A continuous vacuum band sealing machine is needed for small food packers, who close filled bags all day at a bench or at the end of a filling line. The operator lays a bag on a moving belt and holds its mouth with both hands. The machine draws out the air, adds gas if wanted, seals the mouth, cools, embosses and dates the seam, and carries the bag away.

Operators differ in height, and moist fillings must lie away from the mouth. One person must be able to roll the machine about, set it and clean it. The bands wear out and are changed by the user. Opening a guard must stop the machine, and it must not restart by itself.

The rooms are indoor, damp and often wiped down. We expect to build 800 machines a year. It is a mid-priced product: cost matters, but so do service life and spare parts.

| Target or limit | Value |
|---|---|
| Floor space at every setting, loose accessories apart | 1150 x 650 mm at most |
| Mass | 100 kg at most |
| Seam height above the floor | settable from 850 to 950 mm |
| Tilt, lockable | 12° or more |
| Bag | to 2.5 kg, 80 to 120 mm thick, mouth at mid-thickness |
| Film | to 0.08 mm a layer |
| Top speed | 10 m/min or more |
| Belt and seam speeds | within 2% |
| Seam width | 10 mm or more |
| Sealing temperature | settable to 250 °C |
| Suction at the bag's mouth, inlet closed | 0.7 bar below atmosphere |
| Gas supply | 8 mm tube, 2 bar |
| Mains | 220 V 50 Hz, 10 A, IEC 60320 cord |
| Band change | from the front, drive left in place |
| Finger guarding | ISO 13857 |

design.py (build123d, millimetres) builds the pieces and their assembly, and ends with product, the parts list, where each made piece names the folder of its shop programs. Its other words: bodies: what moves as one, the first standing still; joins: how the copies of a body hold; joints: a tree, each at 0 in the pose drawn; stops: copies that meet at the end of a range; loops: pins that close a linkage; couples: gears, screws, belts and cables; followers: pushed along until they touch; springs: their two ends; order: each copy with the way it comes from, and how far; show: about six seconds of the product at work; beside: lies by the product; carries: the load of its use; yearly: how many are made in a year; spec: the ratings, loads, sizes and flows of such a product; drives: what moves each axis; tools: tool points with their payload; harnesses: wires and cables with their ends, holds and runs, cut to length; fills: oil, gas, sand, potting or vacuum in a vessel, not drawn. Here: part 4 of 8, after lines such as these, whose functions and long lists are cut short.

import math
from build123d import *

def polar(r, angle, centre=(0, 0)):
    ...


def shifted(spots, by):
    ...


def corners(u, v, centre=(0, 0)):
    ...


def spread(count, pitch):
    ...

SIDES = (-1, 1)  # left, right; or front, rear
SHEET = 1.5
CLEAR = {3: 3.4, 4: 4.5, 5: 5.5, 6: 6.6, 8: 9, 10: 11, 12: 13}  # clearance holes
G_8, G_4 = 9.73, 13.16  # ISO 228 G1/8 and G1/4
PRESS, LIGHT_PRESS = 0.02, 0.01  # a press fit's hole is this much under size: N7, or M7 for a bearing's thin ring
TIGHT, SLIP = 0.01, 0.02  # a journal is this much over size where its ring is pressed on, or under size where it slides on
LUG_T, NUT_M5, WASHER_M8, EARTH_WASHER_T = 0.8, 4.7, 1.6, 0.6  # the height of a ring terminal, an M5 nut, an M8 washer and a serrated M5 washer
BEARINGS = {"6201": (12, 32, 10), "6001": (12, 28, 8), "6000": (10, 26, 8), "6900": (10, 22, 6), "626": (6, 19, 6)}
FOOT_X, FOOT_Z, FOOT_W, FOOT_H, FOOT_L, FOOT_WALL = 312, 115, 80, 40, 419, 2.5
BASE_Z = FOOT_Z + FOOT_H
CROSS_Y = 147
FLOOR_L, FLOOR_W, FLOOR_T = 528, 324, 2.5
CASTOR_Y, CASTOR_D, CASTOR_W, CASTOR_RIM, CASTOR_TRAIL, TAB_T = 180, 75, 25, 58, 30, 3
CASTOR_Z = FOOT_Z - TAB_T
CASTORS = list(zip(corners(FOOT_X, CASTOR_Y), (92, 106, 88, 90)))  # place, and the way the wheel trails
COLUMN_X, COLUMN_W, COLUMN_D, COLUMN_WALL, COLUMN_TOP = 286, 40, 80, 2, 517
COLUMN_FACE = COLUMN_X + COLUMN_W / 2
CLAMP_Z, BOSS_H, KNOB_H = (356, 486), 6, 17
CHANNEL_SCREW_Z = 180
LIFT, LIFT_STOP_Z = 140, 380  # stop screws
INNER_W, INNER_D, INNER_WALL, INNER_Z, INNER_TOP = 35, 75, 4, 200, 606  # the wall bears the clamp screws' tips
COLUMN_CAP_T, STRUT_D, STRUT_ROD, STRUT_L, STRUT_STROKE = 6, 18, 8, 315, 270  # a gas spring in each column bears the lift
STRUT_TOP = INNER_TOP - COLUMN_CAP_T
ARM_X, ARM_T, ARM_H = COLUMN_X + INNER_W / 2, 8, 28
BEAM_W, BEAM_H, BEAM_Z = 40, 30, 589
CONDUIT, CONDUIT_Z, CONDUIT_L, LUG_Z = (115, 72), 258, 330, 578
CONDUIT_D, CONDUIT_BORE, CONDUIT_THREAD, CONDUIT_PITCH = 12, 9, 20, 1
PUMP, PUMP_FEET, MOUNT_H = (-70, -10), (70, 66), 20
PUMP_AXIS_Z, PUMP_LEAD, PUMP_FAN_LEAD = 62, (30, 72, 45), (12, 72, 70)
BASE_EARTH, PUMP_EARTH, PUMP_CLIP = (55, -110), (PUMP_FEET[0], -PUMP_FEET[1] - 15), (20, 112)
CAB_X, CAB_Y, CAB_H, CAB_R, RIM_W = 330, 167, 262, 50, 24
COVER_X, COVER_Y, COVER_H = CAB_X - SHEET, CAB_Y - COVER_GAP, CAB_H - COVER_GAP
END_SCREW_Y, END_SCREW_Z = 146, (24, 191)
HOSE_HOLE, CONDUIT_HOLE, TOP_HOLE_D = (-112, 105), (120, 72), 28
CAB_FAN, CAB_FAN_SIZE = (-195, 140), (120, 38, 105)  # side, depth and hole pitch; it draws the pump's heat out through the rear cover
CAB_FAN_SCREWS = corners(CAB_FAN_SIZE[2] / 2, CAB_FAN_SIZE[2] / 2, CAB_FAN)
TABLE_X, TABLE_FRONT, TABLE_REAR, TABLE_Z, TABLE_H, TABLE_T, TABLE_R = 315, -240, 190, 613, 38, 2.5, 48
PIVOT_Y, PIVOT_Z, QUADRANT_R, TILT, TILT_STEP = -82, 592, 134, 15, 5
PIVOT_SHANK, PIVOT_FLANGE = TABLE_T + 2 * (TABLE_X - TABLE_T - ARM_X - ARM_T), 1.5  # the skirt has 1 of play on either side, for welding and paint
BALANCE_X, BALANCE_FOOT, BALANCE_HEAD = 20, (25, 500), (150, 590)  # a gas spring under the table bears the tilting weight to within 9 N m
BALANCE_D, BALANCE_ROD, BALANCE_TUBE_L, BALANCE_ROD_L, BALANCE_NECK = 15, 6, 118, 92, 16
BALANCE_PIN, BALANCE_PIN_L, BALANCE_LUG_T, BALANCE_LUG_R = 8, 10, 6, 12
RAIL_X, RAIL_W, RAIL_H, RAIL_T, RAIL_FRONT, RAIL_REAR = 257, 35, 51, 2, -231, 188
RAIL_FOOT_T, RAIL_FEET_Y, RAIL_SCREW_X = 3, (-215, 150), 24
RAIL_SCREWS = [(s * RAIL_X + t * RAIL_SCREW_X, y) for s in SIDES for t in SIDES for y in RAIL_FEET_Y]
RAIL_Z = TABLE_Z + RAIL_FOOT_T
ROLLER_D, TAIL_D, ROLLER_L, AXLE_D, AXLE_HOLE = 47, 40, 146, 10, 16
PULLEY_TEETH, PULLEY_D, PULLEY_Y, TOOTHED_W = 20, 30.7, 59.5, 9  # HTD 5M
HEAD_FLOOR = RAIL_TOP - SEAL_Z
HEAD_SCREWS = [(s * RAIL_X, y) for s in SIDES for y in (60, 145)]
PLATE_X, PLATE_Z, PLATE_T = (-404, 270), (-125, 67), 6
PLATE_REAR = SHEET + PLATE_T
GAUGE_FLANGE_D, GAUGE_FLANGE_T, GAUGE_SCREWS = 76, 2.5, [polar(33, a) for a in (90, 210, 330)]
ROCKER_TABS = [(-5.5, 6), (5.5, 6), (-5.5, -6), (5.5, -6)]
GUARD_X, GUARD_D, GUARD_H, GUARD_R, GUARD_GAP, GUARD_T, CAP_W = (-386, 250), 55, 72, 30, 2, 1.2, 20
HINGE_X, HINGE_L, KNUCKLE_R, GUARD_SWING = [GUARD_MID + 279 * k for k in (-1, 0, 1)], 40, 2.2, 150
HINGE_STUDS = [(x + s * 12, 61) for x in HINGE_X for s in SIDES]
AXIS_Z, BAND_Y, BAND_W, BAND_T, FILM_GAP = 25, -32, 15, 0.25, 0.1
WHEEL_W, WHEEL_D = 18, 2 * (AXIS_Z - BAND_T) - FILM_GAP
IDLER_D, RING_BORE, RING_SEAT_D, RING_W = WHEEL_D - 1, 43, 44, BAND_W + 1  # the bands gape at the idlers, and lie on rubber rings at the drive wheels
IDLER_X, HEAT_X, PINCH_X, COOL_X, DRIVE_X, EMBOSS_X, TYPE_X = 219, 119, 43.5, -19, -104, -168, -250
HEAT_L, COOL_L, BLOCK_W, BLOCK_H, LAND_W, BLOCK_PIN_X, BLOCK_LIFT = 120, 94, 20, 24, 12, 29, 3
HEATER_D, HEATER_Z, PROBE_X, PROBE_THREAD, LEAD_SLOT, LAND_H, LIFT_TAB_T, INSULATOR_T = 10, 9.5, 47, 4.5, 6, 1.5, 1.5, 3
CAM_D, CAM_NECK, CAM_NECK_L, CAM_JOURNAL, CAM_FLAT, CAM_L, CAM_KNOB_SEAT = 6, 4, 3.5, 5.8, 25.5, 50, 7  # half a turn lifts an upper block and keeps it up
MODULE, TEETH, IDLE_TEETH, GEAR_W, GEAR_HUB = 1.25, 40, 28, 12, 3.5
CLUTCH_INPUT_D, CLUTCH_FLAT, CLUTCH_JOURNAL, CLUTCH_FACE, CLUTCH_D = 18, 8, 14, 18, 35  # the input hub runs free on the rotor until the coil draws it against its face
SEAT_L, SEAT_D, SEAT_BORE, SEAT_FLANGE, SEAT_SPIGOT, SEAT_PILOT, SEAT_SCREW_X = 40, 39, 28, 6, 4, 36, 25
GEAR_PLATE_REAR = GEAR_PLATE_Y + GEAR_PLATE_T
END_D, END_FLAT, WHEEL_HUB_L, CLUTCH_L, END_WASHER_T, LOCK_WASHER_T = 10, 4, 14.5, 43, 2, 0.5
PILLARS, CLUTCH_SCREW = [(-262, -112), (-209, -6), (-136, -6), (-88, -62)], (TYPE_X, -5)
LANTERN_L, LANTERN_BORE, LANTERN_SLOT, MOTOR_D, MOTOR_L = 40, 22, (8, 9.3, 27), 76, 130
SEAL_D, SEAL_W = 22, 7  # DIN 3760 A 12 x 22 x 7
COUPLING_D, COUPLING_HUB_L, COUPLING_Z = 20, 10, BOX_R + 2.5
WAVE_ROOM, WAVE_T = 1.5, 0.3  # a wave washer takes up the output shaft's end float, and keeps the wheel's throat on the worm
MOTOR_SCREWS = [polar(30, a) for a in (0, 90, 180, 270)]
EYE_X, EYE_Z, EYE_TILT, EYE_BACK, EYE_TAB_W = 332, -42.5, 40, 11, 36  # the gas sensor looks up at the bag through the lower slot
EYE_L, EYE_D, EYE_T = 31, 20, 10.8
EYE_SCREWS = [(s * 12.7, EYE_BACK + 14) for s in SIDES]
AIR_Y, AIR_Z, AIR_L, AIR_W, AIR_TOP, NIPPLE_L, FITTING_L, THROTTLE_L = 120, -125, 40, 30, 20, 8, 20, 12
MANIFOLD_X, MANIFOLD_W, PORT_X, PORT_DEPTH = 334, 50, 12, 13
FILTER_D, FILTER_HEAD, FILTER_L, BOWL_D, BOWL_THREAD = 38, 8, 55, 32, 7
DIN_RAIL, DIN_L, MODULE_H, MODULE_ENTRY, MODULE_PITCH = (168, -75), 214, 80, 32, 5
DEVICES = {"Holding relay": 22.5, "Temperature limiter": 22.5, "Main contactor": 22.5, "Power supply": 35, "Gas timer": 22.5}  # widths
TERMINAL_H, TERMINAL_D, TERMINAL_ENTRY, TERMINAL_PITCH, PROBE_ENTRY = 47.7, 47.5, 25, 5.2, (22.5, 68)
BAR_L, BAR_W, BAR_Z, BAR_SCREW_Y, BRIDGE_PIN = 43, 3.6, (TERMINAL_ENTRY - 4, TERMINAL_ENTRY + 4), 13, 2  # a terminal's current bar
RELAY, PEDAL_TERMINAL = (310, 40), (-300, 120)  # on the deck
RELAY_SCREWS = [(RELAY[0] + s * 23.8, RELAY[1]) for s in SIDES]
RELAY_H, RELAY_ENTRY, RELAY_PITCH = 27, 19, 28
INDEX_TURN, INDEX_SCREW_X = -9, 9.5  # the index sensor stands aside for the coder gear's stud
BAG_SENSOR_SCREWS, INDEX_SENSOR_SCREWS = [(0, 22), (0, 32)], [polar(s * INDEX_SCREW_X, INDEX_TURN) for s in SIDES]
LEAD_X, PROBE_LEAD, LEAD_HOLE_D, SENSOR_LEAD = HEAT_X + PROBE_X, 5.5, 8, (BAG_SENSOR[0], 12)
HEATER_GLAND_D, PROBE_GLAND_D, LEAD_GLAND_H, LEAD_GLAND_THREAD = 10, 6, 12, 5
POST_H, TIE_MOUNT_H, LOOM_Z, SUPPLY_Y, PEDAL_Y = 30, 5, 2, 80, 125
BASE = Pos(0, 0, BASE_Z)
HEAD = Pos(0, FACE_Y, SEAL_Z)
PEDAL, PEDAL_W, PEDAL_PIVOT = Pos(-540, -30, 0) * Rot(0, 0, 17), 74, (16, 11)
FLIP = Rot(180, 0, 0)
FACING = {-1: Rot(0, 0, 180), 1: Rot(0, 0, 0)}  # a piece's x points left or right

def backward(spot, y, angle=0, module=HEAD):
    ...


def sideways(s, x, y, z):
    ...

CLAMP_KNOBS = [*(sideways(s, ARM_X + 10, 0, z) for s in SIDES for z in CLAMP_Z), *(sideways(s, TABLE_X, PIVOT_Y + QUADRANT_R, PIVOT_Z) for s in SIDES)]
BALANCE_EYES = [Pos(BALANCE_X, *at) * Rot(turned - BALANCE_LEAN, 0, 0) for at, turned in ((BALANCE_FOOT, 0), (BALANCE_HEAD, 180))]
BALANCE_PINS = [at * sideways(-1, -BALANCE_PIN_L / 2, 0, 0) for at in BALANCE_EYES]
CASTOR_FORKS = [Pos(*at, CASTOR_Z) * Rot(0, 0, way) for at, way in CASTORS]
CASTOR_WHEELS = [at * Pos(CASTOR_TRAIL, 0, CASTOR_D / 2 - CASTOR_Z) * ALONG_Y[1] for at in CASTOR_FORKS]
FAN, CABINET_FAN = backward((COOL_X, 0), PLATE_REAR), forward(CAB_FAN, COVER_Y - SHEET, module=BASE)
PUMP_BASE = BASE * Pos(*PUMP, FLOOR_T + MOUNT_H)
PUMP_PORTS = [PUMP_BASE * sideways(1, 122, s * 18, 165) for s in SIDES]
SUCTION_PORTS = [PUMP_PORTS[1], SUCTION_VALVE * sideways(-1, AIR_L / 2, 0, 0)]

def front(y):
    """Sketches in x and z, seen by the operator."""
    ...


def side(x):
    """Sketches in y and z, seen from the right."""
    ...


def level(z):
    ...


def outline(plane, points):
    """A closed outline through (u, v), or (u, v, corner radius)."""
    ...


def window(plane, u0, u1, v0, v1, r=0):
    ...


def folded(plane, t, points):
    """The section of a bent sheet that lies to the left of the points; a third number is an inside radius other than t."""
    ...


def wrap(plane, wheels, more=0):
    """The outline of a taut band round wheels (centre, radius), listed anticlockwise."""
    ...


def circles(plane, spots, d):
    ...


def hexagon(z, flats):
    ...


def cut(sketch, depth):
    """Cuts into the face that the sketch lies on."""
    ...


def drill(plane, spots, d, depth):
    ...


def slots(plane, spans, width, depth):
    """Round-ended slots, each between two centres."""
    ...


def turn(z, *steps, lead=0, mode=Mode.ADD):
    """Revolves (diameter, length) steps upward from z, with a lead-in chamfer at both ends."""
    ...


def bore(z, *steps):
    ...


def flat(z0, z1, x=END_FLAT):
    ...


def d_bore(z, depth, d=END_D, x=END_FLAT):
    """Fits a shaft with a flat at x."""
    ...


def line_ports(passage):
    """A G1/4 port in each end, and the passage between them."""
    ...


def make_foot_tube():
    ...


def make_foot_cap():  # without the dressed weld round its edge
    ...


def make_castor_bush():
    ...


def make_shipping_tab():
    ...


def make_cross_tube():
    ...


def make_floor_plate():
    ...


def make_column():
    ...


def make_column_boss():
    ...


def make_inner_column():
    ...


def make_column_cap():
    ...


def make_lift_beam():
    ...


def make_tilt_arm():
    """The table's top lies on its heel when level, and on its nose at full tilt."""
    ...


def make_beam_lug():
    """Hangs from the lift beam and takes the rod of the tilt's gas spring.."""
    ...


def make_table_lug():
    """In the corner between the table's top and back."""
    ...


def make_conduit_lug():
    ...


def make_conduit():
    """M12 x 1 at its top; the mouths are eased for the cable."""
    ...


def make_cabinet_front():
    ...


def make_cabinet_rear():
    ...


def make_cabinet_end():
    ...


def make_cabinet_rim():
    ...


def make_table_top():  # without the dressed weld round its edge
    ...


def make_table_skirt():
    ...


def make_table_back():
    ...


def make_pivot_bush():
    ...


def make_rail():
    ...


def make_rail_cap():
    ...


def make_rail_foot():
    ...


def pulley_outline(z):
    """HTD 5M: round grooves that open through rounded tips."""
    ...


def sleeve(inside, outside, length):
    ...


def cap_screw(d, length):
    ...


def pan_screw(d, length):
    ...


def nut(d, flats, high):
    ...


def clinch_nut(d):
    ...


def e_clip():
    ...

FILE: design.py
def bearing(number):
    """Inner and outer ring."""
    d, outside, w = BEARINGS[number]
    between = d + 0.32 * (outside - d)
    return sleeve(d, between, w), sleeve(between + 0.2, outside, w)


def coil_spring(outside, wire, length):
    return sleeve(outside - 2 * wire, outside, length)


def return_spring(length):
    """An extension spring along x between the centres of its two eyes."""
    with BuildPart() as part:
        extrude(circles(side(2.2), [(0, 0)], 5), amount=length - 4.4)
        drill(side(2.6), [(0, 0)], 3.8, 5.2 - length)
        extrude(circles(level(0), [(0, 0), (length, 0)], 5), amount=0.3, both=True)
        drill(level(1), [(0, 0), (length, 0)], 3.05, 2)
    return part.part


def belt(wheels, t, width):
    with BuildPart() as part:
        extrude(wrap(front(0), wheels, t), amount=width / 2, both=True)
        cut(wrap(front(-width / 2), wheels), width)
    return part.part


# Bought units


def knob_grip(d, high, hub, insert, cap=True):
    """A six-lobed grip on a round hub, with a pocket for its insert and a recess for its cap."""
    with BuildPart() as part:
        with BuildSketch(level(hub)) as lobes:
            Circle(d / 2)
            with PolarLocations(0.65 * d, 6, 30):
                Circle(0.22 * d, mode=Mode.SUBTRACT)
            fillet([v for v in lobes.vertices() if abs(v.Y) > 0.01], 0.1 * d)
        extrude(amount=high - hub)
        revolve(outline(Plane.XZ, [(0.34 * d, high), (0.52 * d, high - 0.09 * d), (0.52 * d, high)]), Axis.Z, mode=Mode.SUBTRACT)
        turn(0, (0.48 * d, hub))
        bore(0, (insert, high - 4))
        if cap:
            bore(high - 1.5, (0.48 * d, 1.5))
    return part.part


def knob_cap(d, high):
    with BuildPart() as part:
        revolve(outline(Plane.XZ, [(0, high - 1.5), (0.24 * d, high - 1.5), (0.24 * d, high + 1, 1), (0, high + 1)]), Axis.Z)
    return part.part


def knob_stud(d, length, high, insert):
    with BuildPart() as part:
        turn(-length, (d, length), (insert, high - 4), lead=0.5)
    return part.part


def thumb_knob(d, high, stud_l=0):
    """A small round knob with an M4 stud or an M4 bush."""
    with BuildPart() as part:
        revolve(outline(Plane.XZ, [(0, 0), (d / 2, 0), (d / 2, high, 2), (0, high)]), Axis.Z)
        if stud_l:
            turn(-stud_l, (4, stud_l))
        else:
            bore(0, (4, 10))
    return part.part


def make_cam_knob():
    with BuildPart() as part:
        extrude(wrap(level(0), [((-11, 0), 2), ((0, 0), 5.5), ((11, 0), 2), ((0, 0), 5.5)]), amount=CAM_KNOB_SEAT + 2)
        with BuildSketch():
            Circle(CAM_D / 2 - PRESS)
            split(bisect_by=front(0))
        extrude(amount=CAM_KNOB_SEAT, mode=Mode.SUBTRACT)
    return part.part


def make_castor_head():
    with BuildPart() as part:
        revolve(outline(Plane.XZ, [(0, -28), (8.5, -28), (8.5, -26), (6, -26), (6, -18), (24, -18), (24, -12, 4), (6, -12), (6, 25), (0, 25)]), Axis.Z)
        extrude(hexagon(0, 22), amount=-12)
    return part.part


def castor_fork(brake):
    """Pressed from sheet: a skirt round the ball race, and two ribbed legs with a riveted axle."""
    axle = (CASTOR_TRAIL, CASTOR_D / 2 - CASTOR_Z)
    with BuildPart() as part:
        revolve(outline(Plane.XZ, [(6.1, -25.8), (21.5, -25.8), (19.5, -33), (22, -33), (25, -24, 4), (25, -18.2, 2), (6.1, -18.2)]), Axis.Z)
        for s in SIDES:
            extrude(wrap(front(s * 14.5), [((-9, -30), 5), (axle, 10), ((32, -29), 4)]), amount=-s * 2.5)
            extrude(wrap(front(s * 17), [((8, -41), 5), ((axle[0] - 4, axle[1] + 14), 3), ((24, -41), 5)]), amount=-s)
            with BuildSketch(Plane.XY.offset(axle[1])):
                add(outline(Plane.XY, [(axle[0], 0), (axle[0] + 4, 0), (axle[0] + 4, s * 16), (axle[0] + 6.5, s * 16), (axle[0] + 6.5, s * 20.5, 3), (axle[0], s * 20.5)]))
            revolve(axis=Axis((axle[0], 0, axle[1]), (0, 1, 0)))
        extrude(window(level(-25), 10, 32, -15, 15), amount=-2.5)
        if brake:
            extrude(outline(front(0), [(27, -25.5), (27, -34), (48, -34, 6), (82, -25), (82, -20), (58, -20, 6), (48, -25.5, 6)]), amount=14, both=True)
            extrude(outline(front(0), [(26, -27.5), (26, -35), (83, -35), (83, -22), (58.5, -22), (48.5, -27.5)]), amount=12, both=True, mode=Mode.SUBTRACT)
    return part.part


def make_castor_wheel():
    r, w = CASTOR_RIM / 2, CASTOR_W / 2
    half = [(4.1, 14.3), (9, 14.3), (r - 3.5, w - 0.5), (r - 3.5, w - 3), (r - 2, w - 3), (r - 2, w), (r, w)]
    with BuildPart() as part:
        revolve(outline(Plane.XZ, half + [(u, -v) for u, v in half[::-1]]), Axis.Z)
    return part.part


def make_castor_tyre():
    rim, r, w = CASTOR_RIM / 2, CASTOR_D / 2, CASTOR_W / 2
    with BuildPart() as part:
        revolve(outline(Plane.XZ, [(rim, -w), (r, -w, 5), (r, w, 5), (rim, w)]), Axis.Z)
    return part.part


def make_pump():
    """Twin rocking-piston vacuum pump: motor in the middle, a crankcase and cylinder at each end.."""
    middle = (0, PUMP_AXIS_Z)
    with BuildPart() as part:
        extrude(circles(side(0), [middle], 100), amount=65, both=True)
        extrude(window(front(PUMP_LEAD[1]), -5, 50, 30, 85, 5), amount=PUMP_LEAD[1])  # terminal box
        extrude(circles(side(0), [polar(68, 165, middle)], 40), amount=40, both=True)  # run capacitor
        for s in SIDES:
            extrude(circles(side(s * 60), [middle], 112), amount=s * 62)
            extrude(window(level(90), s * 85 - 34, s * 85 + 34, -38, 38, 10), amount=62)
            slots(side(s * 122), [[polar(r, 30 * k, middle) for r in (20, 44)] for k in range(12)], 6, s * 2)  # fan grille
            extrude(window(level(0), s * PUMP_FEET[0] - 11, s * PUMP_FEET[0] + 11, -PUMP_FEET[1] - 12, PUMP_FEET[1] + 12, 6), amount=8)
        extrude(window(level(152), -122, 122, -42, 42, 12), amount=26)
        slots(level(178), [((s * 55, y), (s * 104, y)) for s in SIDES for y in spread(7, 10)], 6, 6)  # cooling fins
        extrude(circles(level(0), [PUMP_EARTH], 14), amount=8)
        drill(level(8), corners(*PUMP_FEET), CLEAR[6], 8)
        drill(level(8), [PUMP_EARTH], 4, 8)
        drill(side(122), [(s * 18, 165) for s in SIDES], G_4, 12)  # exhaust and inlet
    return part.part


def make_pump_mount():
    with BuildPart() as part:
        turn(-12, (6, 12), (25, MOUNT_H))
        bore(MOUNT_H - 9, (6, 9))
    return part.part


def make_strut_tube():
    with BuildPart() as part:
        turn(-STRUT_L, (STRUT_D, STRUT_L), (6, 10), lead=0.5)
        bore(-STRUT_L, (STRUT_ROD + 0.05, STRUT_L - 8))
    return part.part


def make_strut_rod():
    with BuildPart() as part:
        turn(-8, (6, 8), (STRUT_ROD, STRUT_STROKE + 35), lead=0.5)
    return part.part

def balance_end(d, length):
    """The tube or rod of the tilt's gas spring, with its eye at the origin."""
    half = BALANCE_PIN_L / 2 - 0.2
    with BuildPart() as part:
        extrude(outline(side(0), [(-7, -7, 6), (7, -7, 6), (7, BALANCE_NECK), (-7, BALANCE_NECK)]), amount=half, both=True)
        turn(BALANCE_NECK, (d, length - BALANCE_NECK))
        drill(side(half), [(0, 0)], BALANCE_PIN + 0.1, 2 * half)
    return part.part


def make_balance_tube():
    with BuildPart() as part:
        add(balance_end(BALANCE_D, BALANCE_TUBE_L))
        drill(level(BALANCE_TUBE_L), [(0, 0)], BALANCE_ROD + 0.05, BALANCE_ROD_L)
    return part.part


def make_balance_pin():
    """A shoulder screw; its shoulder stands on z = 0."""
    with BuildPart() as part:
        turn(-11, (6, 9), (4.6, 2), (BALANCE_PIN - SLIP, BALANCE_PIN_L), (13, 5.5), lead=0.5)
        cut(hexagon(BALANCE_PIN_L + 5.5, 4), 3.3)
    return part.part


def make_shaft_seal():
    """The lip and its garter spring face +z."""
    r = SEAL_D / 2
    with BuildPart() as part:
        revolve(outline(Plane.XZ, [(7.5, 0), (r, 0, 0.4), (r, SEAL_W, 0.4), (r - 1.4, SEAL_W), (r - 1.4, 2), (8.1, 2), (8.1, 6.6), (7.6, 6.6), (6, 5), (7.5, 2)]), Axis.Z)
        revolve(circles(Plane.XZ, [(8.4, 4.6)], 1), Axis.Z)
    return part.part


def make_wave_washer():
    """As fitted, pressed down from its free height."""
    wave = [(x, (WAVE_ROOM - WAVE_T) * (k % 2)) for k, x in enumerate(spread(7, 6.2))]
    with BuildPart() as part:
        with BuildSketch(Plane.XZ):
            with BuildLine():
                low = Spline(*wave, tangents=[(1, 0)] * len(wave))
                high = Spline(*shifted(wave, (0, WAVE_T)), tangents=[(1, 0)] * len(wave))
                Line(low @ 0, high @ 0)
                Line(low @ 1, high @ 1)
            make_face()
        extrude(amount=15, both=True)
        revolve(window(Plane.XZ, 11, 13.8, -WAVE_ROOM, 2 * WAVE_ROOM), Axis.Z, mode=Mode.INTERSECT)
    return part.part


def make_grease_nipple():
    with BuildPart() as part:
        revolve(outline(Plane.XZ, [(0, -5), (3, -5), (3, 3), (2.2, 5), (2.2, 6.5), (3.4, 8, 0.8), (2, 10.5), (0, 10.5)]), Axis.Z)
        extrude(hexagon(0, 7), amount=3)
    return part.part


def p_clip(d):
    """Screwed down at the origin; the cable runs along x, d / 2 + 6 beside the screw."""
    middle = (d / 2 + 6, d / 2 + 1)
    with BuildPart() as part:
        extrude(circles(side(0), [middle], d + 2), amount=5, both=True)
        extrude(outline(level(0), [(-5, -5, 4), (5, -5, 4), (5, middle[0]), (-5, middle[0])]), amount=2)
        drill(side(5), [middle], d, 10)
        drill(level(2), [(0, 0)], CLEAR[4], 2)
    return part.part


def make_motor_case():
    with BuildPart() as part:
        turn(-2, (25.96, 2), (MOTOR_D, MOTOR_L - 6), (40, 6), lead=0.5)
        bore(-2, (8.1, 42))
        drill(level(0), MOTOR_SCREWS, 5, -10)
        extrude(circles(side(0), [(0, MOTOR_L - 22)], 16), amount=MOTOR_D / 2 + 4, both=True)  # brush caps
    return part.part


def make_motor_shaft():
    with BuildPart() as part:
        turn(-20, (7.98, 60), lead=0.5)
        flat(-20, -5, 3.5)
    return part.part


def coupling_jaws(z, angles):
    with BuildSketch(level(z)) as sketch:
        add([outline(Plane.XY, [(0, 0), *(polar(COUPLING_D, angle + s * 22.5) for s in SIDES)]) for angle in angles])
        Circle(COUPLING_D / 2, mode=Mode.INTERSECT)
        Circle(5.5, mode=Mode.SUBTRACT)
    return sketch.sketch


def make_coupling_hub():
    with BuildPart() as part:
        add(sleeve(8, COUPLING_D, COUPLING_HUB_L))
        extrude(coupling_jaws(COUPLING_HUB_L, (45, 225)), amount=COUPLING_HUB_L - 1)
        drill(side(COUPLING_D / 2), [(0, COUPLING_HUB_L / 2)], 4, COUPLING_D / 2)
    return part.part


def make_coupling_spider():
    with BuildPart() as part:
        add(sleeve(8.5, COUPLING_D - 0.4, COUPLING_HUB_L))
        cut(coupling_jaws(COUPLING_HUB_L, (45, 135, 225, 315)), COUPLING_HUB_L)
    return part.part


def make_clutch_hub():
    """The input: a bushed hub with the armature."""
    seat = GEAR_HUB + GEAR_W
    with BuildPart() as part:
        turn(0.3, (CLUTCH_INPUT_D, seat - 0.3), (CLUTCH_D, CLUTCH_FACE - seat))
        flat(0, seat, CLUTCH_FLAT)
        bore(0, (CLUTCH_JOURNAL + 0.05, CLUTCH_FACE))
    return part.part


def make_clutch_rotor():
    """The output, on the type shaft's flat."""
    with BuildPart() as part:
        turn(0, (CLUTCH_JOURNAL, CLUTCH_FACE), (CLUTCH_D, 5.5), (16, CLUTCH_L - CLUTCH_FACE - 5.5))
        d_bore(CLUTCH_L, CLUTCH_L)
    return part.part


def make_clutch_coil():
    """Holds the coil and the spring-applied brake, which stops the rotor when the coil lets go."""
    tab = (0, AXIS_Z - CLUTCH_SCREW[1])
    with BuildPart() as part:
        turn(-8.5, (CLUTCH_D, 18))
        extrude(wrap(level(0), [((0, 0), 12), (tab, 6)]), amount=1.5)
        bore(-8.5, (16.1, 18))
        drill(level(1.5), [tab], CLEAR[4], 1.5)
    return part.part


def make_pulley():
    with BuildPart() as part:
        extrude(pulley_outline(0), amount=TOOTHED_W / 2 + 1, both=True)
        turn(-14.5, (22, 8), (35, 1))
        turn(5.5, (35, 1), (13, 2))
        bore(-14.5, (AXLE_D, 23))
        drill(side(11), [(0, -10.5)], 4, 11)
    return part.part


def fan_frame(size, depth, pitch, hole):
    half = size / 2
    with BuildPart() as part:
        extrude(window(level(0), -half, half, -half, half, 4), amount=depth)
        bore(0, (size - 4, depth))
        turn(0, (0.45 * size, 4), (4, 15))
        for u, v in ((half - 1, 2), (2, half - 1)):
            extrude(window(level(0), -u, u, -v, v), amount=3)
        drill(level(depth), corners(pitch / 2, pitch / 2), hole, depth)
    return part.part


def fan_rotor(size, depth):
    half, low, high = 0.14 * size, 0.24 * depth, depth - 3
    with BuildPart() as part:
        for k in range(5):
            extrude(outline(side(0).rotated((0, 0, 72 * k)).offset(0.15 * size), [(-half, low), (2 - half, low), (half, high), (half - 2, high)]), amount=0.29 * size)
        turn(4.2, (0.45 * size, depth - 6))
        bore(4.2, (4.1, 15))
    return part.part


def cartridge(d, length):
    with BuildPart() as part:
        turn(0, (d - 0.04, length), lead=0.3)
    return part.part


def block_probe():
    with BuildPart() as part:
        turn(-PROBE_THREAD, (6, PROBE_THREAD), (5, 7))
        extrude(hexagon(0, 10), amount=4)
    return part.part


def make_bag_sensor():
    """Looks down on the bag's edge from above the seal line; nothing of it stands in the film's way."""
    with BuildPart() as part:
        extrude(window(level(0), -5, 5, 7, 37, 1), amount=37)
        drill(front(7), [(0, 27), (0, 33)], 4, 0.5)
        drill(level(0), BAG_SENSOR_SCREWS, 3, -7)
    return part.part


def make_index_sensor():
    slot = PLATE_REAR + SEAT_L + CLUTCH_L + SHEET / 2 - GEAR_PLATE_REAR
    with BuildPart() as part:
        extrude(window(level(0), -12.5, 12.5, -3.5, 3.5, 3), amount=2)
        extrude(outline(side(0), [(3.5, 0), (3.5, slot + 5.5), (-12, slot + 5.5), (-12, slot + 2), (-3.5, slot + 2), (-3.5, slot - 2), (-12, slot - 2), (-12, slot - 5.5),
                                  (-3.5, slot - 5.5), (-3.5, 0)]), amount=4, both=True)
        drill(level(2), [(s * INDEX_SCREW_X, 0) for s in SIDES], 3.2, 2)
    return part.part


def make_gas_sensor():
    """Hangs under the shield's tab and looks toward -y."""
    with BuildPart() as part:
        extrude(window(level(0), -EYE_L / 2, EYE_L / 2, EYE_BACK, EYE_BACK + EYE_D, 0.8), amount=-EYE_T)
        add(make_gas_sensor_lens(), mode=Mode.SUBTRACT)
        drill(level(0), EYE_SCREWS, 3.2, EYE_T)
    return part.part


def make_gas_sensor_lens():
    with BuildPart() as part:
        extrude(window(front(EYE_BACK), -9.3, 9.3, 1.4 - EYE_T, -1.4, 1), amount=-1)
    return part.part


def make_guard_switch():
    with BuildPart() as part:
        turn(0, (10, SHEET), (8, 35 - SHEET))
    return part.part


def rod(d, length):
    with BuildPart() as part:
        turn(0, (d, length))
    return part.part


def make_type():
    with BuildPart() as part:
        turn(0, (2 * AXIS_Z - FILM_GAP, 10))
        extrude(window(level(0), -7, 7, 14, 26), amount=10, mode=Mode.INTERSECT)
        drill(side(7), [(17, 5)], 3.1, 1.5)  # takes the set screw's point
    return part.part


def hinge_leaf(fixed):
    """A 40 mm friction hinge about x: the fixed leaf hangs down with the pin and two studs, the other reaches forward."""
    r, half = KNUCKLE_R, HINGE_L / 2
    with BuildPart() as part:
        extrude(circles(side(0), [(0, 0)], 2 * r - 0.1), amount=half, both=True)
        extrude(window(side(0), r - 1, r, -16, 0) if fixed else window(side(0), -16, 0, -r, 1 - r), amount=half, both=True)
        for a, b in [(-8.1, 8.1)] if fixed else [(-half, -8), (8, half)]:
            cut(window(side(b), -r - 0.5, r + 0.5, -r - 0.5, r + 0.5), b - a)
        if fixed:
            extrude(circles(side(0), [(0, 0)], 2), amount=half, both=True)
            extrude(circles(front(r), [(s * 12, HINGE_STUDS[0][1] - GUARD_H) for s in SIDES], 3), amount=-12)
        else:
            drill(side(half), [(0, 0)], 2.1, HINGE_L)
    return part.part


def din_rail(length):
    """EN 60715 top-hat rail 35 x 7.5 along x, with a hole 10 from each end."""
    with BuildPart() as part:
        extrude(folded(side(0), 1, [(-17.5, 6.5), (-13.5, 6.5, 0.5), (-13.5, 0, 0.5), (13.5, 0, 0.5), (13.5, 6.5, 0.5), (17.5, 6.5)]), amount=length / 2, both=True)
        drill(level(1), [(s * (length / 2 - 10), 0) for s in SIDES], CLEAR[3], 1)
    return part.part


def din_case(w, h, shoulder, depth, nose=45):
    """A case whose lips take a top-hat rail along x; z = 0 is the rail's foot."""
    with BuildPart() as part:
        extrude(window(level(2), -w / 2, w / 2, -h / 2, h / 2), amount=shoulder + 5.5)
        extrude(window(level(2), -w / 2, w / 2, -nose / 2, nose / 2), amount=depth + 5.5)
        cut(outline(side(w / 2), [(-18.5, 0), (18.5, 0), (16.8, 6.45), (17.55, 6.45), (17.55, 7.5), (-17.55, 7.5), (-17.55, 6.45), (-16.8, 6.45)]), w)
    return part.part


def din_module(w, poles=4, pitch=MODULE_PITCH):
    """A DIN 43880 module with a row of screw terminals above and below."""
    with BuildPart() as part:
        add(din_case(w - 0.4, MODULE_H, 44, 68))
        for s in SIDES:
            drill(front(s * MODULE_H / 2), [(x, MODULE_ENTRY) for x in spread(poles, pitch)], min(pitch - 1, 10), -s * 8)
            drill(level(51.5), [(x, s * (MODULE_H / 2 - 8)) for x in spread(poles, pitch)], min(pitch - 1, 6), 6)
    return part.part


def set_module(w):
    """A module with a slotted setting dial."""
    with BuildPart() as part:
        add(din_module(w))
        nose = part.part.bounding_box().max.Z
        extrude(circles(level(nose), [(0, 8)], 12), amount=2)
        cut(window(level(nose + 2), -0.5, 0.5, 2, 12), 1.2)
    return part.part


def make_temperature_limiter():
    with BuildPart() as part:
        add(set_module(DEVICES["Temperature limiter"]))
        extrude(circles(level(PROBE_ENTRY[1]), [(0, -9)], 6), amount=10)  # reset button
        drill(front(-PROBE_ENTRY[0]), [(x, PROBE_ENTRY[1]) for x in spread(2, MODULE_PITCH)], 3, 6)
    return part.part


def rail_terminal():
    """The case has two wire entries, two shafts for the screws, and one for a bridge."""
    with BuildPart() as part:
        add(din_case(TERMINAL_PITCH, TERMINAL_H, 29.5, TERMINAL_D - 7.5, 33.4))
        cut(window(front(-BAR_L / 2), -BAR_W / 2, BAR_W / 2, *BAR_Z), BAR_L)
        for s in SIDES:
            cut(window(front(s * BAR_L / 2), -2.2, 2.2, *BAR_Z), s * 5)
        drill(level(TERMINAL_D), [(0, y) for y in spread(3, BAR_SCREW_Y)], BAR_W - 0.2, TERMINAL_D - TERMINAL_ENTRY)
    return part.part


def make_terminal_clamp():
    """The current bar, with a cage and a screw at each end."""
    low, high = BAR_Z
    with BuildPart() as part:
        extrude(window(front(0), -BAR_W / 2, BAR_W / 2, low, high), amount=BAR_L / 2, both=True)
        cut(window(level(low), -BAR_W, BAR_W, -8, 8), -5.5)
        extrude(circles(level(high), [(0, s * BAR_SCREW_Y) for s in SIDES], BAR_W - 0.3), amount=10)
        cut(window(level(high + 10), -0.3, 0.3, -BAR_L / 2, BAR_L / 2), 1.2)
        drill(level(high), [(0, 0)], BRIDGE_PIN, 3)
        for s in SIDES:
            drill(front(s * BAR_L / 2), [(0, TERMINAL_ENTRY)], 2.6, -s * 11)
    return part.part


def make_terminal_bridge():
    with BuildPart() as part:
        extrude(window(level(0), -4.5, 4.5, -1.5, 1.5), amount=4)
        extrude(circles(level(0), [(x, 0) for x in spread(2, TERMINAL_PITCH)], BRIDGE_PIN + TIGHT), amount=TERMINAL_ENTRY - TERMINAL_D)
    return part.part


def make_end_stop():
    return din_case(TERMINAL_PITCH, 45, 14, 28, 24)


def make_tie_post():
    with BuildPart() as part:
        turn(-5, (4, 5), (8, POST_H), lead=0.4)
        extrude(hexagon(0, 9), amount=3)
        cut(window(front(-4), -2, 2, POST_H - 3.5, POST_H - 1.5), 8)
    return part.part


def make_tie_mount():
    with BuildPart() as part:
        extrude(window(level(0), -9.5, 9.5, -9.5, 9.5, 2), amount=2)
        extrude(window(level(0), -4.5, 4.5, -4, 4, 1), amount=TIE_MOUNT_H)
        cut(window(front(-4), -2.2, 2.2, 2, TIE_MOUNT_H - 1.2), 8)
    return part.part


def make_weld_stud():
    with BuildPart() as part:
        turn(0, (5.5, 0.8), (4, 9.2))
    return part.part


def terminal_strip(left=(6,)):
    """Two ways, with entries at these heights on the left."""
    with BuildPart() as part:
        extrude(window(level(0), -10, 10, -9, 9, 1), amount=14)
        drill(level(14), [(0, 0)], CLEAR[3], 14)
        for s, heights in zip(SIDES, (left, (6,))):
            drill(side(s * 10), [(t * 5, z) for t in SIDES for z in heights], 3.4, s * 7)
    return part.part


def make_heater_relay():
    """Finger-safe: the clamp screws lie in wells of its cover, and the wires go in at the ends."""
    with BuildPart() as part:
        extrude(window(level(0), -29, 29, -22.5, 22.5, 2), amount=RELAY_H)
        for s in SIDES:
            cut(window(level(RELAY_H), s * 18.5, s * 30, -5.5, 5.5), RELAY_H - 3)
            drill(side(s * 29), [(t * RELAY_PITCH / 2, RELAY_ENTRY) for t in SIDES], 3.4, s * 7)
        drill(level(3), [(x - RELAY[0], 0) for x, y in RELAY_SCREWS], CLEAR[4], 3)
        drill(level(RELAY_H), corners(22, RELAY_PITCH / 2), 5, 5)
    return part.part


def make_breaker():
    with BuildPart() as part:
        add(din_module(36, 2, 18))
        for s in SIDES:
            drill(side(s * 8.9 + 4), [(-8, 73)], 14, 8)
            drill(side(s * 18), [(t * 18.5, 71) for t in SIDES], 4, s * 3)  # rivets
        cut(window(level(76), -0.2, 0.2, -MODULE_H / 2, MODULE_H / 2), 1)  # the seam between the poles
    return part.part


def make_breaker_lever():
    with BuildPart() as part:
        for s in SIDES:
            extrude(circles(side(s * 8.9), [(0, 0)], 13.8), amount=3.9, both=True)
            extrude(outline(side(s * 8.9), [(-2, 1), (2, -1), (7, 11), (3, 12)]), amount=3.9, both=True)
        extrude(circles(side(0), [(5, 12)], 6), amount=17, both=True)
    return part.part


def make_mains_inlet():
    with BuildPart() as part:
        extrude(wrap(level(0), [((0, -20), 5), ((0, 0), 15), ((0, 20), 5), ((0, 0), 15)]), amount=3)
        extrude(window(level(0), -9.8, 9.8, -13.5, 13.5, 1), amount=-18)
        cut(window(level(3), -8, 8, -12, 12, 2), 17)
        for x, y in ((2, -7), (-2, 0), (2, 7)):
            extrude(window(level(-26), x - 2.4, x + 2.4, y - 0.4, y + 0.4), amount=26)
        drill(level(3), [(0, s * 20) for s in SIDES], CLEAR[3], 3)
    return part.part


def make_inlet_boot():
    """Grips the inlet's body and covers its tabs, which are live with the breaker off."""
    with BuildPart() as part:
        extrude(window(level(-4), -11.3, 11.3, -14.8, 14.8, 3), amount=-38)
        cut(window(level(-4), -9.3, 9.3, -12.8, 12.8, 1), 38)
    return part.part


def make_cord_gland():
    with BuildPart() as part:
        turn(-8, (12, 8), (14, 14))
        extrude(hexagon(0, 15), amount=4)
        bore(-8, (6.2, 22))
    return part.part


def lead_gland(d, lead):
    with BuildPart() as part:
        turn(-LEAD_GLAND_THREAD, (d, LEAD_GLAND_THREAD + LEAD_GLAND_H), lead=0.6)
        for z, high in ((0, 2.5), (5, 5)):
            extrude(hexagon(z, d + 2), amount=high)
        bore(-LEAD_GLAND_THREAD, (0.6 * d, LEAD_GLAND_THREAD + 4), (lead, LEAD_GLAND_H - 4))
    return part.part


def make_hose_gland():
    with BuildPart() as part:
        revolve(outline(Plane.XZ, [(0, -8), (10, -8), (10, 0), (10.6, 0), (10.6, 10), (12, 10), (12, 27, 5), (0, 27)]), Axis.Z)
        extrude(hexagon(0, 25), amount=6.5)
        extrude(hexagon(10, 25), amount=10)
        bore(-8, (14, 23), (12.2, 12))
    return part.part


def make_conduit_bush():
    with BuildPart() as part:
        revolve(outline(Plane.XZ, [(3.9, -6), (CONDUIT_BORE / 2 + 0.05, -6), (CONDUIT_BORE / 2 + 0.05, 0), (CONDUIT_D / 2, 0), (CONDUIT_D / 2, 2), (3.9, 2, 1.5)]), Axis.Z)
    return part.part


def grommet(sheet, hole=TOP_HOLE_D, lip=2.5):
    with BuildPart() as part:
        turn(-sheet - lip, (hole + 1.6 * lip, lip), (hole, sheet), (hole + 1.6 * lip, lip), lead=0.4 * lip)
        bore(-sheet - lip, (hole - 2.4 * lip, sheet + 2 * lip))
    return part.part


def make_lead_bush():
    with BuildPart() as part:
        turn(-PLATE_T + 0.5, (LEAD_HOLE_D + 0.2, PLATE_T - 0.5), (10, 1.5))
        bore(-PLATE_T, (5.5, PLATE_T + 1.5))
    return part.part


def push_in(thread, tube):
    """A straight push-in fitting with a parallel pipe thread."""
    with BuildPart() as part:
        turn(-7, (thread, 7), (tube + 5, FITTING_L))
        extrude(hexagon(0, 18 if thread == G_4 else 14), amount=8)
        bore(-7, (tube - 3 if tube < 10 else 8, 10), (tube, FITTING_L - 3))
    return part.part


def make_gas_throttle():
    """A push-in fitting with a needle valve, whose knob sets the gas dose from outside."""
    with BuildPart() as part:
        turn(-7, (G_4, 7), (13, THROTTLE_L + FITTING_L))
        extrude(hexagon(0, 18), amount=THROTTLE_L + 2)
        extrude(circles(front(-8), [(0, 9)], 4), amount=9)
        extrude(circles(front(-17), [(0, 9)], 9), amount=8)
        bore(-7, (5, THROTTLE_L + 10), (8, FITTING_L - 3))
    return part.part


def make_gauge_fitting():
    with BuildPart() as part:
        turn(0, (13, FITTING_L))
        extrude(hexagon(-8, 14), amount=12)
        bore(-8, (G_8, 9), (5, 2), (8, FITTING_L - 3))
    return part.part


def make_nipple():
    with BuildPart() as part:
        turn(-8, (G_4, NIPPLE_L + 16), lead=0.5)
        extrude(hexagon(0, 17), amount=NIPPLE_L)
        bore(-8, (8, NIPPLE_L + 16))
    return part.part


def solenoid_valve():
    with BuildPart() as part:
        extrude(window(level(-12), -AIR_L / 2, AIR_L / 2, -AIR_W / 2, AIR_W / 2, 4), amount=24)
        turn(12, (20, 4), (12, 42))
        extrude(hexagon(52, 17), amount=4)
        line_ports(5)
    return part.part


def make_suction_valve():
    with BuildPart() as part:
        add(solenoid_valve())
        bore(50, (5, 8))  # at rest the pump draws free air through the core tube
    return part.part


def valve_coil():
    with BuildPart() as part:
        turn(16, (AIR_W, 36), lead=1.5)
        bore(16, (12, 36))
    return part.part


def make_filter_head():
    """Air comes down through the ring of holes into the bowl, and leaves through the element and the stud."""
    element = FILTER_L - 15
    with BuildPart() as part:
        turn(-element, (16, element - FILTER_HEAD - BOWL_THREAD), (BOWL_D, BOWL_THREAD), (FILTER_D, FILTER_HEAD), (G_4, 8), lead=0.5)
        bore(2 - element, (8, element + 6))
        revolve(window(Plane.XZ, PORT_X - 3, PORT_X + 3, -3, 0), Axis.Z, mode=Mode.SUBTRACT)
        drill(level(0), [polar(PORT_X, 90 * k) for k in range(4)], 4, FILTER_HEAD + BOWL_THREAD)
        slots(side(8), [((0, 6 - element), (0, -FILTER_HEAD - BOWL_THREAD - 4))], 4, 16)
    return part.part


def make_filter_bowl():
    r, wall = FILTER_D / 2 - 0.5, (FILTER_D - BOWL_D) / 2 - 0.5
    with BuildPart() as part:
        revolve(outline(Plane.XZ, [(0, -FILTER_L), (r, -FILTER_L, 8), (r, -FILTER_HEAD), (r - wall, -FILTER_HEAD), (r - wall, wall - FILTER_L, 8 - wall), (0, wall - FILTER_L)]), Axis.Z)
    return part.part


def make_silencer():
    with BuildPart() as part:
        turn(-8, (G_4, 8), (24, 36), lead=1)
        bore(-8, (8, 30))
    return part.part


def make_nozzle_bush():
    with BuildPart() as part:
        turn(-4, (10 + 2 * PRESS, 4), (14, 2))
        bore(-4, (6.04, 6))
    return part.part


def make_stop_body():
    with BuildPart() as part:
        revolve(outline(Plane.XZ, [(0, -13), (11, -13), (11, 0), (30, 0), (30, 1.5), (18, 1.5), (17, 12, 1), (9.2, 12), (9.2, 5), (0, 5)]), Axis.Z)
    return part.part


def make_stop_head():
    with BuildPart() as part:
        revolve(outline(Plane.XZ, [(0, 10), (9.1, 10), (9.1, 17), (20, 17, 1), (19, 34, 5), (0, 35)]), Axis.Z)
    return part.part


def make_stop_contacts():
    with BuildPart() as part:
        extrude(window(level(-13), -15, 15, -15, 15, 2), amount=-6)
        extrude(window(level(-19), -10, 10, -19, 19), amount=-28)
        for x, y in corners(5, 16):
            cut(window(level(-37), x - 2.25, x + 2.25, y - 3, y + 3), 4.5)  # wire entries
    return part.part


def rocker_case(tabs):
    with BuildPart() as part:
        extrude(window(level(0), -12.5, 12.5, -15.5, 15.5, 1.5), amount=3)
        extrude(window(level(0), -10.9, 10.9, -14.1, 14.1), amount=-18)
        for s in SIDES:
            extrude(outline(side(0), [(s * 14, -SHEET), (s * 14.75, -SHEET), (s * 14, -8)]), amount=4, both=True)  # snap catches
        cut(window(level(3), -9.6, 9.6, -12.6, 12.6), 12)
        for x, y in ROCKER_TABS[:tabs]:
            extrude(window(level(-18), x - 3.15, x + 3.15, y - 0.4, y + 0.4), amount=-9)  # 6.3 mm tabs
    return part.part


def make_rocker():
    with BuildPart() as part:
        extrude(outline(side(0), [(-11.5, -3), (11.5, -3), (11.5, 4.5, 1), (0, 5.5), (-11, 9, 1)]), amount=9.55, both=True)
    return part.part


def make_potentiometer():
    with BuildPart() as part:
        turn(-SHEET - 10, (17, 10), (7, 6.5))
        extrude(window(level(-SHEET - 3), -7, 7, 0, 17), amount=-1)
        bore(-6, (6.05, 12))
    return part.part


def make_dial():
    """The potentiometer's shaft with its fluted knob."""
    with BuildPart() as part:
        revolve(outline(Plane.XZ, [(0, -6), (3, -6), (3, 6), (8, 6), (8, 1), (12.5, 1), (12.5, 4), (11.5, 5), (10.5, 20, 1), (7, 20), (7, 19), (0, 19)]), Axis.Z)
        drill(level(20), [polar(13.5, 60 * k) for k in range(6)], 7, 15)
        cut(outline(side(0.5), [(11.8, 1), (14, 1), (14, 20), (9.7, 20), (10.8, 4.5)]), 1)  # index line
    return part.part


def make_dial_cap():
    with BuildPart() as part:
        turn(19, (14, 1.2))
    return part.part


def meter_case(h, high, depth):
    """A 48 mm wide panel instrument with its display and keys."""
    with BuildPart() as part:
        extrude(window(level(0), -24, 24, -h / 2, h / 2, 1.5), amount=high)
        extrude(window(level(0), -22.3, 22.3, 1.7 - h / 2, h / 2 - 1.7), amount=-depth)
        cut(window(level(high), -19, 19, -0.18 * h, 0.38 * h), 0.8)
        drill(level(-depth), [(x, s * (h / 2 - 7)) for x in spread(6, 7) for s in SIDES], 4, -6)  # wire entries
        for k in range(4):
            extrude(window(level(high), 10 * k - 18.5, 10 * k - 11.5, -0.42 * h, -0.3 * h, 1), amount=0.6)
    return part.part


def meter_clamp(h):
    with BuildPart() as part:
        extrude(window(level(-SHEET), -24, 24, -h / 2, h / 2), amount=-10)
        cut(window(level(-SHEET), -22.3, 22.3, 1.7 - h / 2, h / 2 - 1.7), 10)
    return part.part


def make_gauge_case():
    with BuildPart() as part:
        turn(-42, (9.73, 10), (14, 8), (42, 24), (52, 3))
        bore(1, (44, 2))
        turn(1, (5, 1.5))
        extrude(outline(level(1), [polar(18, -45), polar(2, 45), polar(2, 225)]), amount=1)  # pointer
        with BuildSketch(level(1)):
            with PolarLocations(19, 11, -45, 270, endpoint=True):
                Rectangle(3, 0.6)
        extrude(amount=-0.3, mode=Mode.SUBTRACT)
        bore(-42, (3, 12))
    return part.part


def make_gauge_glass():
    """A clear cover, whose flange holds the case down on the panel."""
    r, t = GAUGE_FLANGE_D / 2, GAUGE_FLANGE_T
    with BuildPart() as part:
        revolve(outline(Plane.XZ, [(22, 3), (26, 3), (26, 0), (r, 0), (r, t, 1), (27.5, t), (27.5, 4.5), (24.5, 4.5), (24, 11, 2), (0, 11), (0, 9.5), (22, 9.5)]), Axis.Z)
        drill(level(t), GAUGE_SCREWS, CLEAR[3], t)
    return part.part


def make_pedal_base():
    half = PEDAL_W / 2
    with BuildPart() as part:
        extrude(window(level(0), -half, half, 2, 82, 6), amount=4)
        extrude(window(level(4), 3 - half, half - 3, 5, 78, 4), amount=12)
        extrude(circles(side(0), [PEDAL_PIVOT], 5), amount=half + 1, both=True)
    return part.part


def make_pedal():
    half = PEDAL_W / 2
    with BuildPart() as part:
        extrude(window(level(0), -half, half, 0, 83, 6), amount=40)
        extrude(outline(side(0), [(-1, 5), (18, 5), (84, 13), (84, 32), (-1, 21)]), amount=PEDAL_W, both=True, mode=Mode.INTERSECT)
        fillet(part.faces().sort_by(Axis.Z)[-1].edges(), 2.5)
        cut(outline(side(half - 2.5), [(3, 0), (80.5, 0), (80.5, 29), (3, 19)]), PEDAL_W - 5)
        drill(side(half), [PEDAL_PIVOT], 5.1, PEDAL_W)
        slots(front(80), [((0, 5), (0, 17))], 9, 4)  # for the cord
    return part.part


def placed(piece, places):
    return [at * piece for at in places]


def raised(places, z):
    return [at * Pos(0, 0, z) for at in places]


if __name__ == "__main__":
    inner_ring, outer_ring = ({number: bearing(number)[k] for number in BEARINGS} for k in (0, 1))
    pan_m4, clinch_m4, lock_washer, clip = pan_screw(4, 8), clinch_nut(4), sleeve(4.3, 7, LOCK_WASHER_T), e_clip()
    large_grip, large_cap = knob_grip(40, KNOB_H, 5, 12), knob_cap(40, KNOB_H)
    band_way = [((DRIVE_X, AXIS_Z), WHEEL_D / 2), ((HEAT_X + HEAT_L / 2, AXIS_Z), WHEEL_D / 2), ((IDLER_X, AXIS_Z), IDLER_D / 2)]  # flat as far as the heating block's end
    end_screws = [(s, t * END_SCREW_Y, BASE_Z + z) for s in SIDES for t in SIDES for z in END_SCREW_Z]
    assembly = Compound(children=[
        *placed(make_foot_tube(), [Pos(s * FOOT_X, 0, FOOT_Z) * FACING[s] for s in SIDES]),  # Foot tube
        *placed(make_foot_cap(), [Pos(s * FOOT_X, t * FOOT_L / 2, FOOT_Z) * FACING[t] for s in SIDES for t in SIDES]),  # Foot cap
        *placed(make_castor_bush(), [Pos(*at, FOOT_Z) for at, way in CASTORS]),  # Castor bush
        *placed(make_cross_tube(), [Pos(0, s * CROSS_Y, FOOT_Z + FOOT_H / 2) for s in SIDES]),  # Cross tube
        BASE * make_floor_plate(),  # Floor plate-1
        *placed(make_column(), [BASE * Pos(s * COLUMN_X, 0, 0) * FACING[s] for s in SIDES]),  # Column
        *placed(make_column_boss(), [sideways(s, COLUMN_FACE, 0, z) for s in SIDES for z in CLAMP_Z] + [sideways(-s, COLUMN_W - COLUMN_FACE, 0, LIFT_STOP_Z) for s in SIDES]),  # Column boss
        *placed(clinch_nut(5), [sideways(-s, COLUMN_WALL - COLUMN_FACE, 0, CHANNEL_SCREW_Z) for s in SIDES]),  # Column nut
        BASE * Pos(*PUMP_CLIP) * FLIP * clinch_m4,  # Floor nut-1
        *placed(make_strut_rod(), [BASE * Pos(s * COLUMN_X, 0, 0) for s in SIDES]),  # Gas spring rod
        *placed(make_strut_tube(), [Pos(s * COLUMN_X, 0, STRUT_TOP) for s in SIDES]),  # Gas spring tube
        *placed(make_column_cap(), [Pos(s * COLUMN_X, 0, STRUT_TOP) for s in SIDES]),  # Column cap
        *placed(nut(6, 10, 3.2), [Pos(s * COLUMN_X, 0, INNER_TOP) for s in SIDES] + [at * Pos(0, 0, -BALANCE_LUG_T) * FLIP for at in BALANCE_PINS]),  # Gas spring nut
        *placed(make_shipping_tab(), [Pos(s * FOOT_X, t * CASTOR_Y, CASTOR_Z) * FACING[s] for s in SIDES for t in SIDES]),  # Shipping tab
        *placed(make_castor_head(), [Pos(*at, CASTOR_Z) for at, way in CASTORS]),  # Castor head
        *placed(castor_fork(False), CASTOR_FORKS[::2]),  # Castor fork
        *placed(castor_fork(True), CASTOR_FORKS[1::2]),  # Braked castor fork
        *placed(make_castor_wheel(), CASTOR_WHEELS),  # Castor wheel
        *placed(make_castor_tyre(), CASTOR_WHEELS),  # Castor tyre
        *placed(make_pump_mount(), [PUMP_BASE * Pos(*at, -MOUNT_H) for at in corners(*PUMP_FEET)]),  # Pump mount
        *placed(nut(6, 10, 5.2), [BASE * Pos(*at) * FLIP for at in corners(*PUMP_FEET, PUMP)]),  # Mount nut
        PUMP_BASE * make_pump(),  # Vacuum pump-1
        *placed(cap_screw(6, 16), [PUMP_BASE * Pos(*at, 8) for at in corners(*PUMP_FEET)]),  # Pump screw
        PUMP_BASE * Pos(*PUMP_EARTH, 8 + LUG_T) * pan_m4,  # Pump earth screw-1
        BASE * Pos(*PUMP_CLIP, FLOOR_T) * p_clip(6),  # Pump cable clip-1
        BASE * Pos(*PUMP_CLIP, FLOOR_T + 2) * pan_m4,  # Pump clip screw-1
        PUMP_PORTS[0] * make_silencer(),  # Silencer-1
        *placed(push_in(G_4, 12), SUCTION_PORTS),  # Pump fitting
        BASE * FACING[-1] * make_cabinet_front(),  # Cabinet front-1
        BASE * make_cabinet_rear(),  # Cabinet rear-1
        CABINET_FAN * fan_frame(*CAB_FAN_SIZE, 4),  # Cabinet fan frame-1
        CABINET_FAN * fan_rotor(*CAB_FAN_SIZE[:2]),  # Cabinet fan rotor-1
        *placed(clinch_m4, [sideways(-s, SHEET - COVER_X, y, z) for s, y, z in end_screws]),  # Cabinet nut
        *placed(make_cabinet_end(), [BASE * Pos(s * CAB_X, 0, 0) * FACING[s] for s in SIDES]),  # Cabinet end
        *placed(make_cabinet_rim(), [BASE * Pos(s * CAB_X, 0, 0) * FACING[s] for s in SIDES]),  # Cabinet rim
        *placed(pan_m4, [sideways(s, CAB_X, y, z) for s, y, z in end_screws] + [backward(at, COVER_Y + LOCK_WASHER_T, module=BASE) for at in CAB_FAN_SCREWS]),  # Cabinet screw

        *placed(pan_screw(5, 8), [sideways(s, COLUMN_FACE + SHEET, 0, CHANNEL_SCREW_Z) for s in SIDES]),  # Channel screw
        *placed(make_inner_column(), [Pos(s * COLUMN_X, 0, INNER_Z) * FACING[s] for s in SIDES]),  # Inner column
        Pos(0, 0, BEAM_Z) * make_lift_beam(),  # Lift beam-1
        *placed(make_tilt_arm(), [Pos(s * (ARM_X + ARM_T / 2), PIVOT_Y, PIVOT_Z) for s in SIDES]),  # Tilt arm
        Pos(*CONDUIT, LUG_Z) * make_conduit_lug(),  # Conduit lug-1
        Pos(*CONDUIT, CONDUIT_Z) * make_conduit(),  # Conduit-1
        *placed(nut(12, 18, 6), [Pos(*CONDUIT, LUG_Z + z) for z in (-6, 3)]),  # Conduit nut
        *placed(make_conduit_bush(), [Pos(*CONDUIT, CONDUIT_Z) * FLIP, Pos(*CONDUIT, CONDUIT_Z + CONDUIT_L)]),  # Conduit bush
        *placed(cap_screw(8, 12), [sideways(-s, COLUMN_W + BOSS_H - COLUMN_FACE, 0, LIFT_STOP_Z) for s in SIDES]),  # Lift stop screw
        *placed(large_grip, CLAMP_KNOBS),  # Clamp knob
        *placed(large_cap, CLAMP_KNOBS),  # Clamp knob cap
        *placed(knob_stud(8, 10, KNOB_H, 12), CLAMP_KNOBS),  # Clamp knob screw
        Pos(0, 0, TABLE_Z) * make_table_top(),  # Table top-1
        Pos(0, 0, TABLE_Z) * make_table_skirt(),  # Table skirt-1
        Pos(0, TABLE_REAR, TABLE_Z) * make_table_back(),  # Table back-1
        *placed(make_pivot_bush(), [sideways(s, ARM_X + ARM_T, PIVOT_Y, PIVOT_Z) for s in SIDES]),  # Pivot bush
        *placed(cap_screw(8, 16), [sideways(s, ARM_X + ARM_T + PIVOT_SHANK + PIVOT_FLANGE, PIVOT_Y, PIVOT_Z) for s in SIDES]),  # Pivot screw
        Pos(BALANCE_X + BALANCE_PIN_L / 2, *BALANCE_FOOT) * make_beam_lug(),  # Beam lug-1
        Pos(BALANCE_X + BALANCE_PIN_L / 2, *BALANCE_HEAD) * make_table_lug(),  # Table lug-1
        BALANCE_EYES[0] * balance_end(BALANCE_ROD, BALANCE_ROD_L),  # Tilt gas spring rod-1
        BALANCE_EYES[1] * make_balance_tube(),  # Tilt gas spring tube-1
        *placed(make_balance_pin(), BALANCE_PINS),  # Shoulder screw
        *placed(make_rail(), [Pos(s * RAIL_X, 0, RAIL_Z) for s in SIDES]),  # Rail
        *placed(make_rail_cap(), [Pos(s * RAIL_X, RAIL_FRONT, RAIL_Z) for s in SIDES]),  # Rail cap
        *placed(make_rail_foot(), [Pos(s * RAIL_X, y, TABLE_Z) for s in SIDES for y in RAIL_FEET_Y]),  # Rail foot
        *placed(clinch_nut(6), [HEAD * Pos(*at, HEAD_FLOOR - RAIL_T) * FLIP for at in HEAD_SCREWS]),  # Rail nut
        *placed(pan_screw(5, 8), [Pos(*at, RAIL_Z) for at in RAIL_SCREWS]),  # Rail screw
        *placed(clinch_nut(5), [Pos(*at, TABLE_Z - TABLE_T) * FLIP for at in RAIL_SCREWS]),  # Table nut
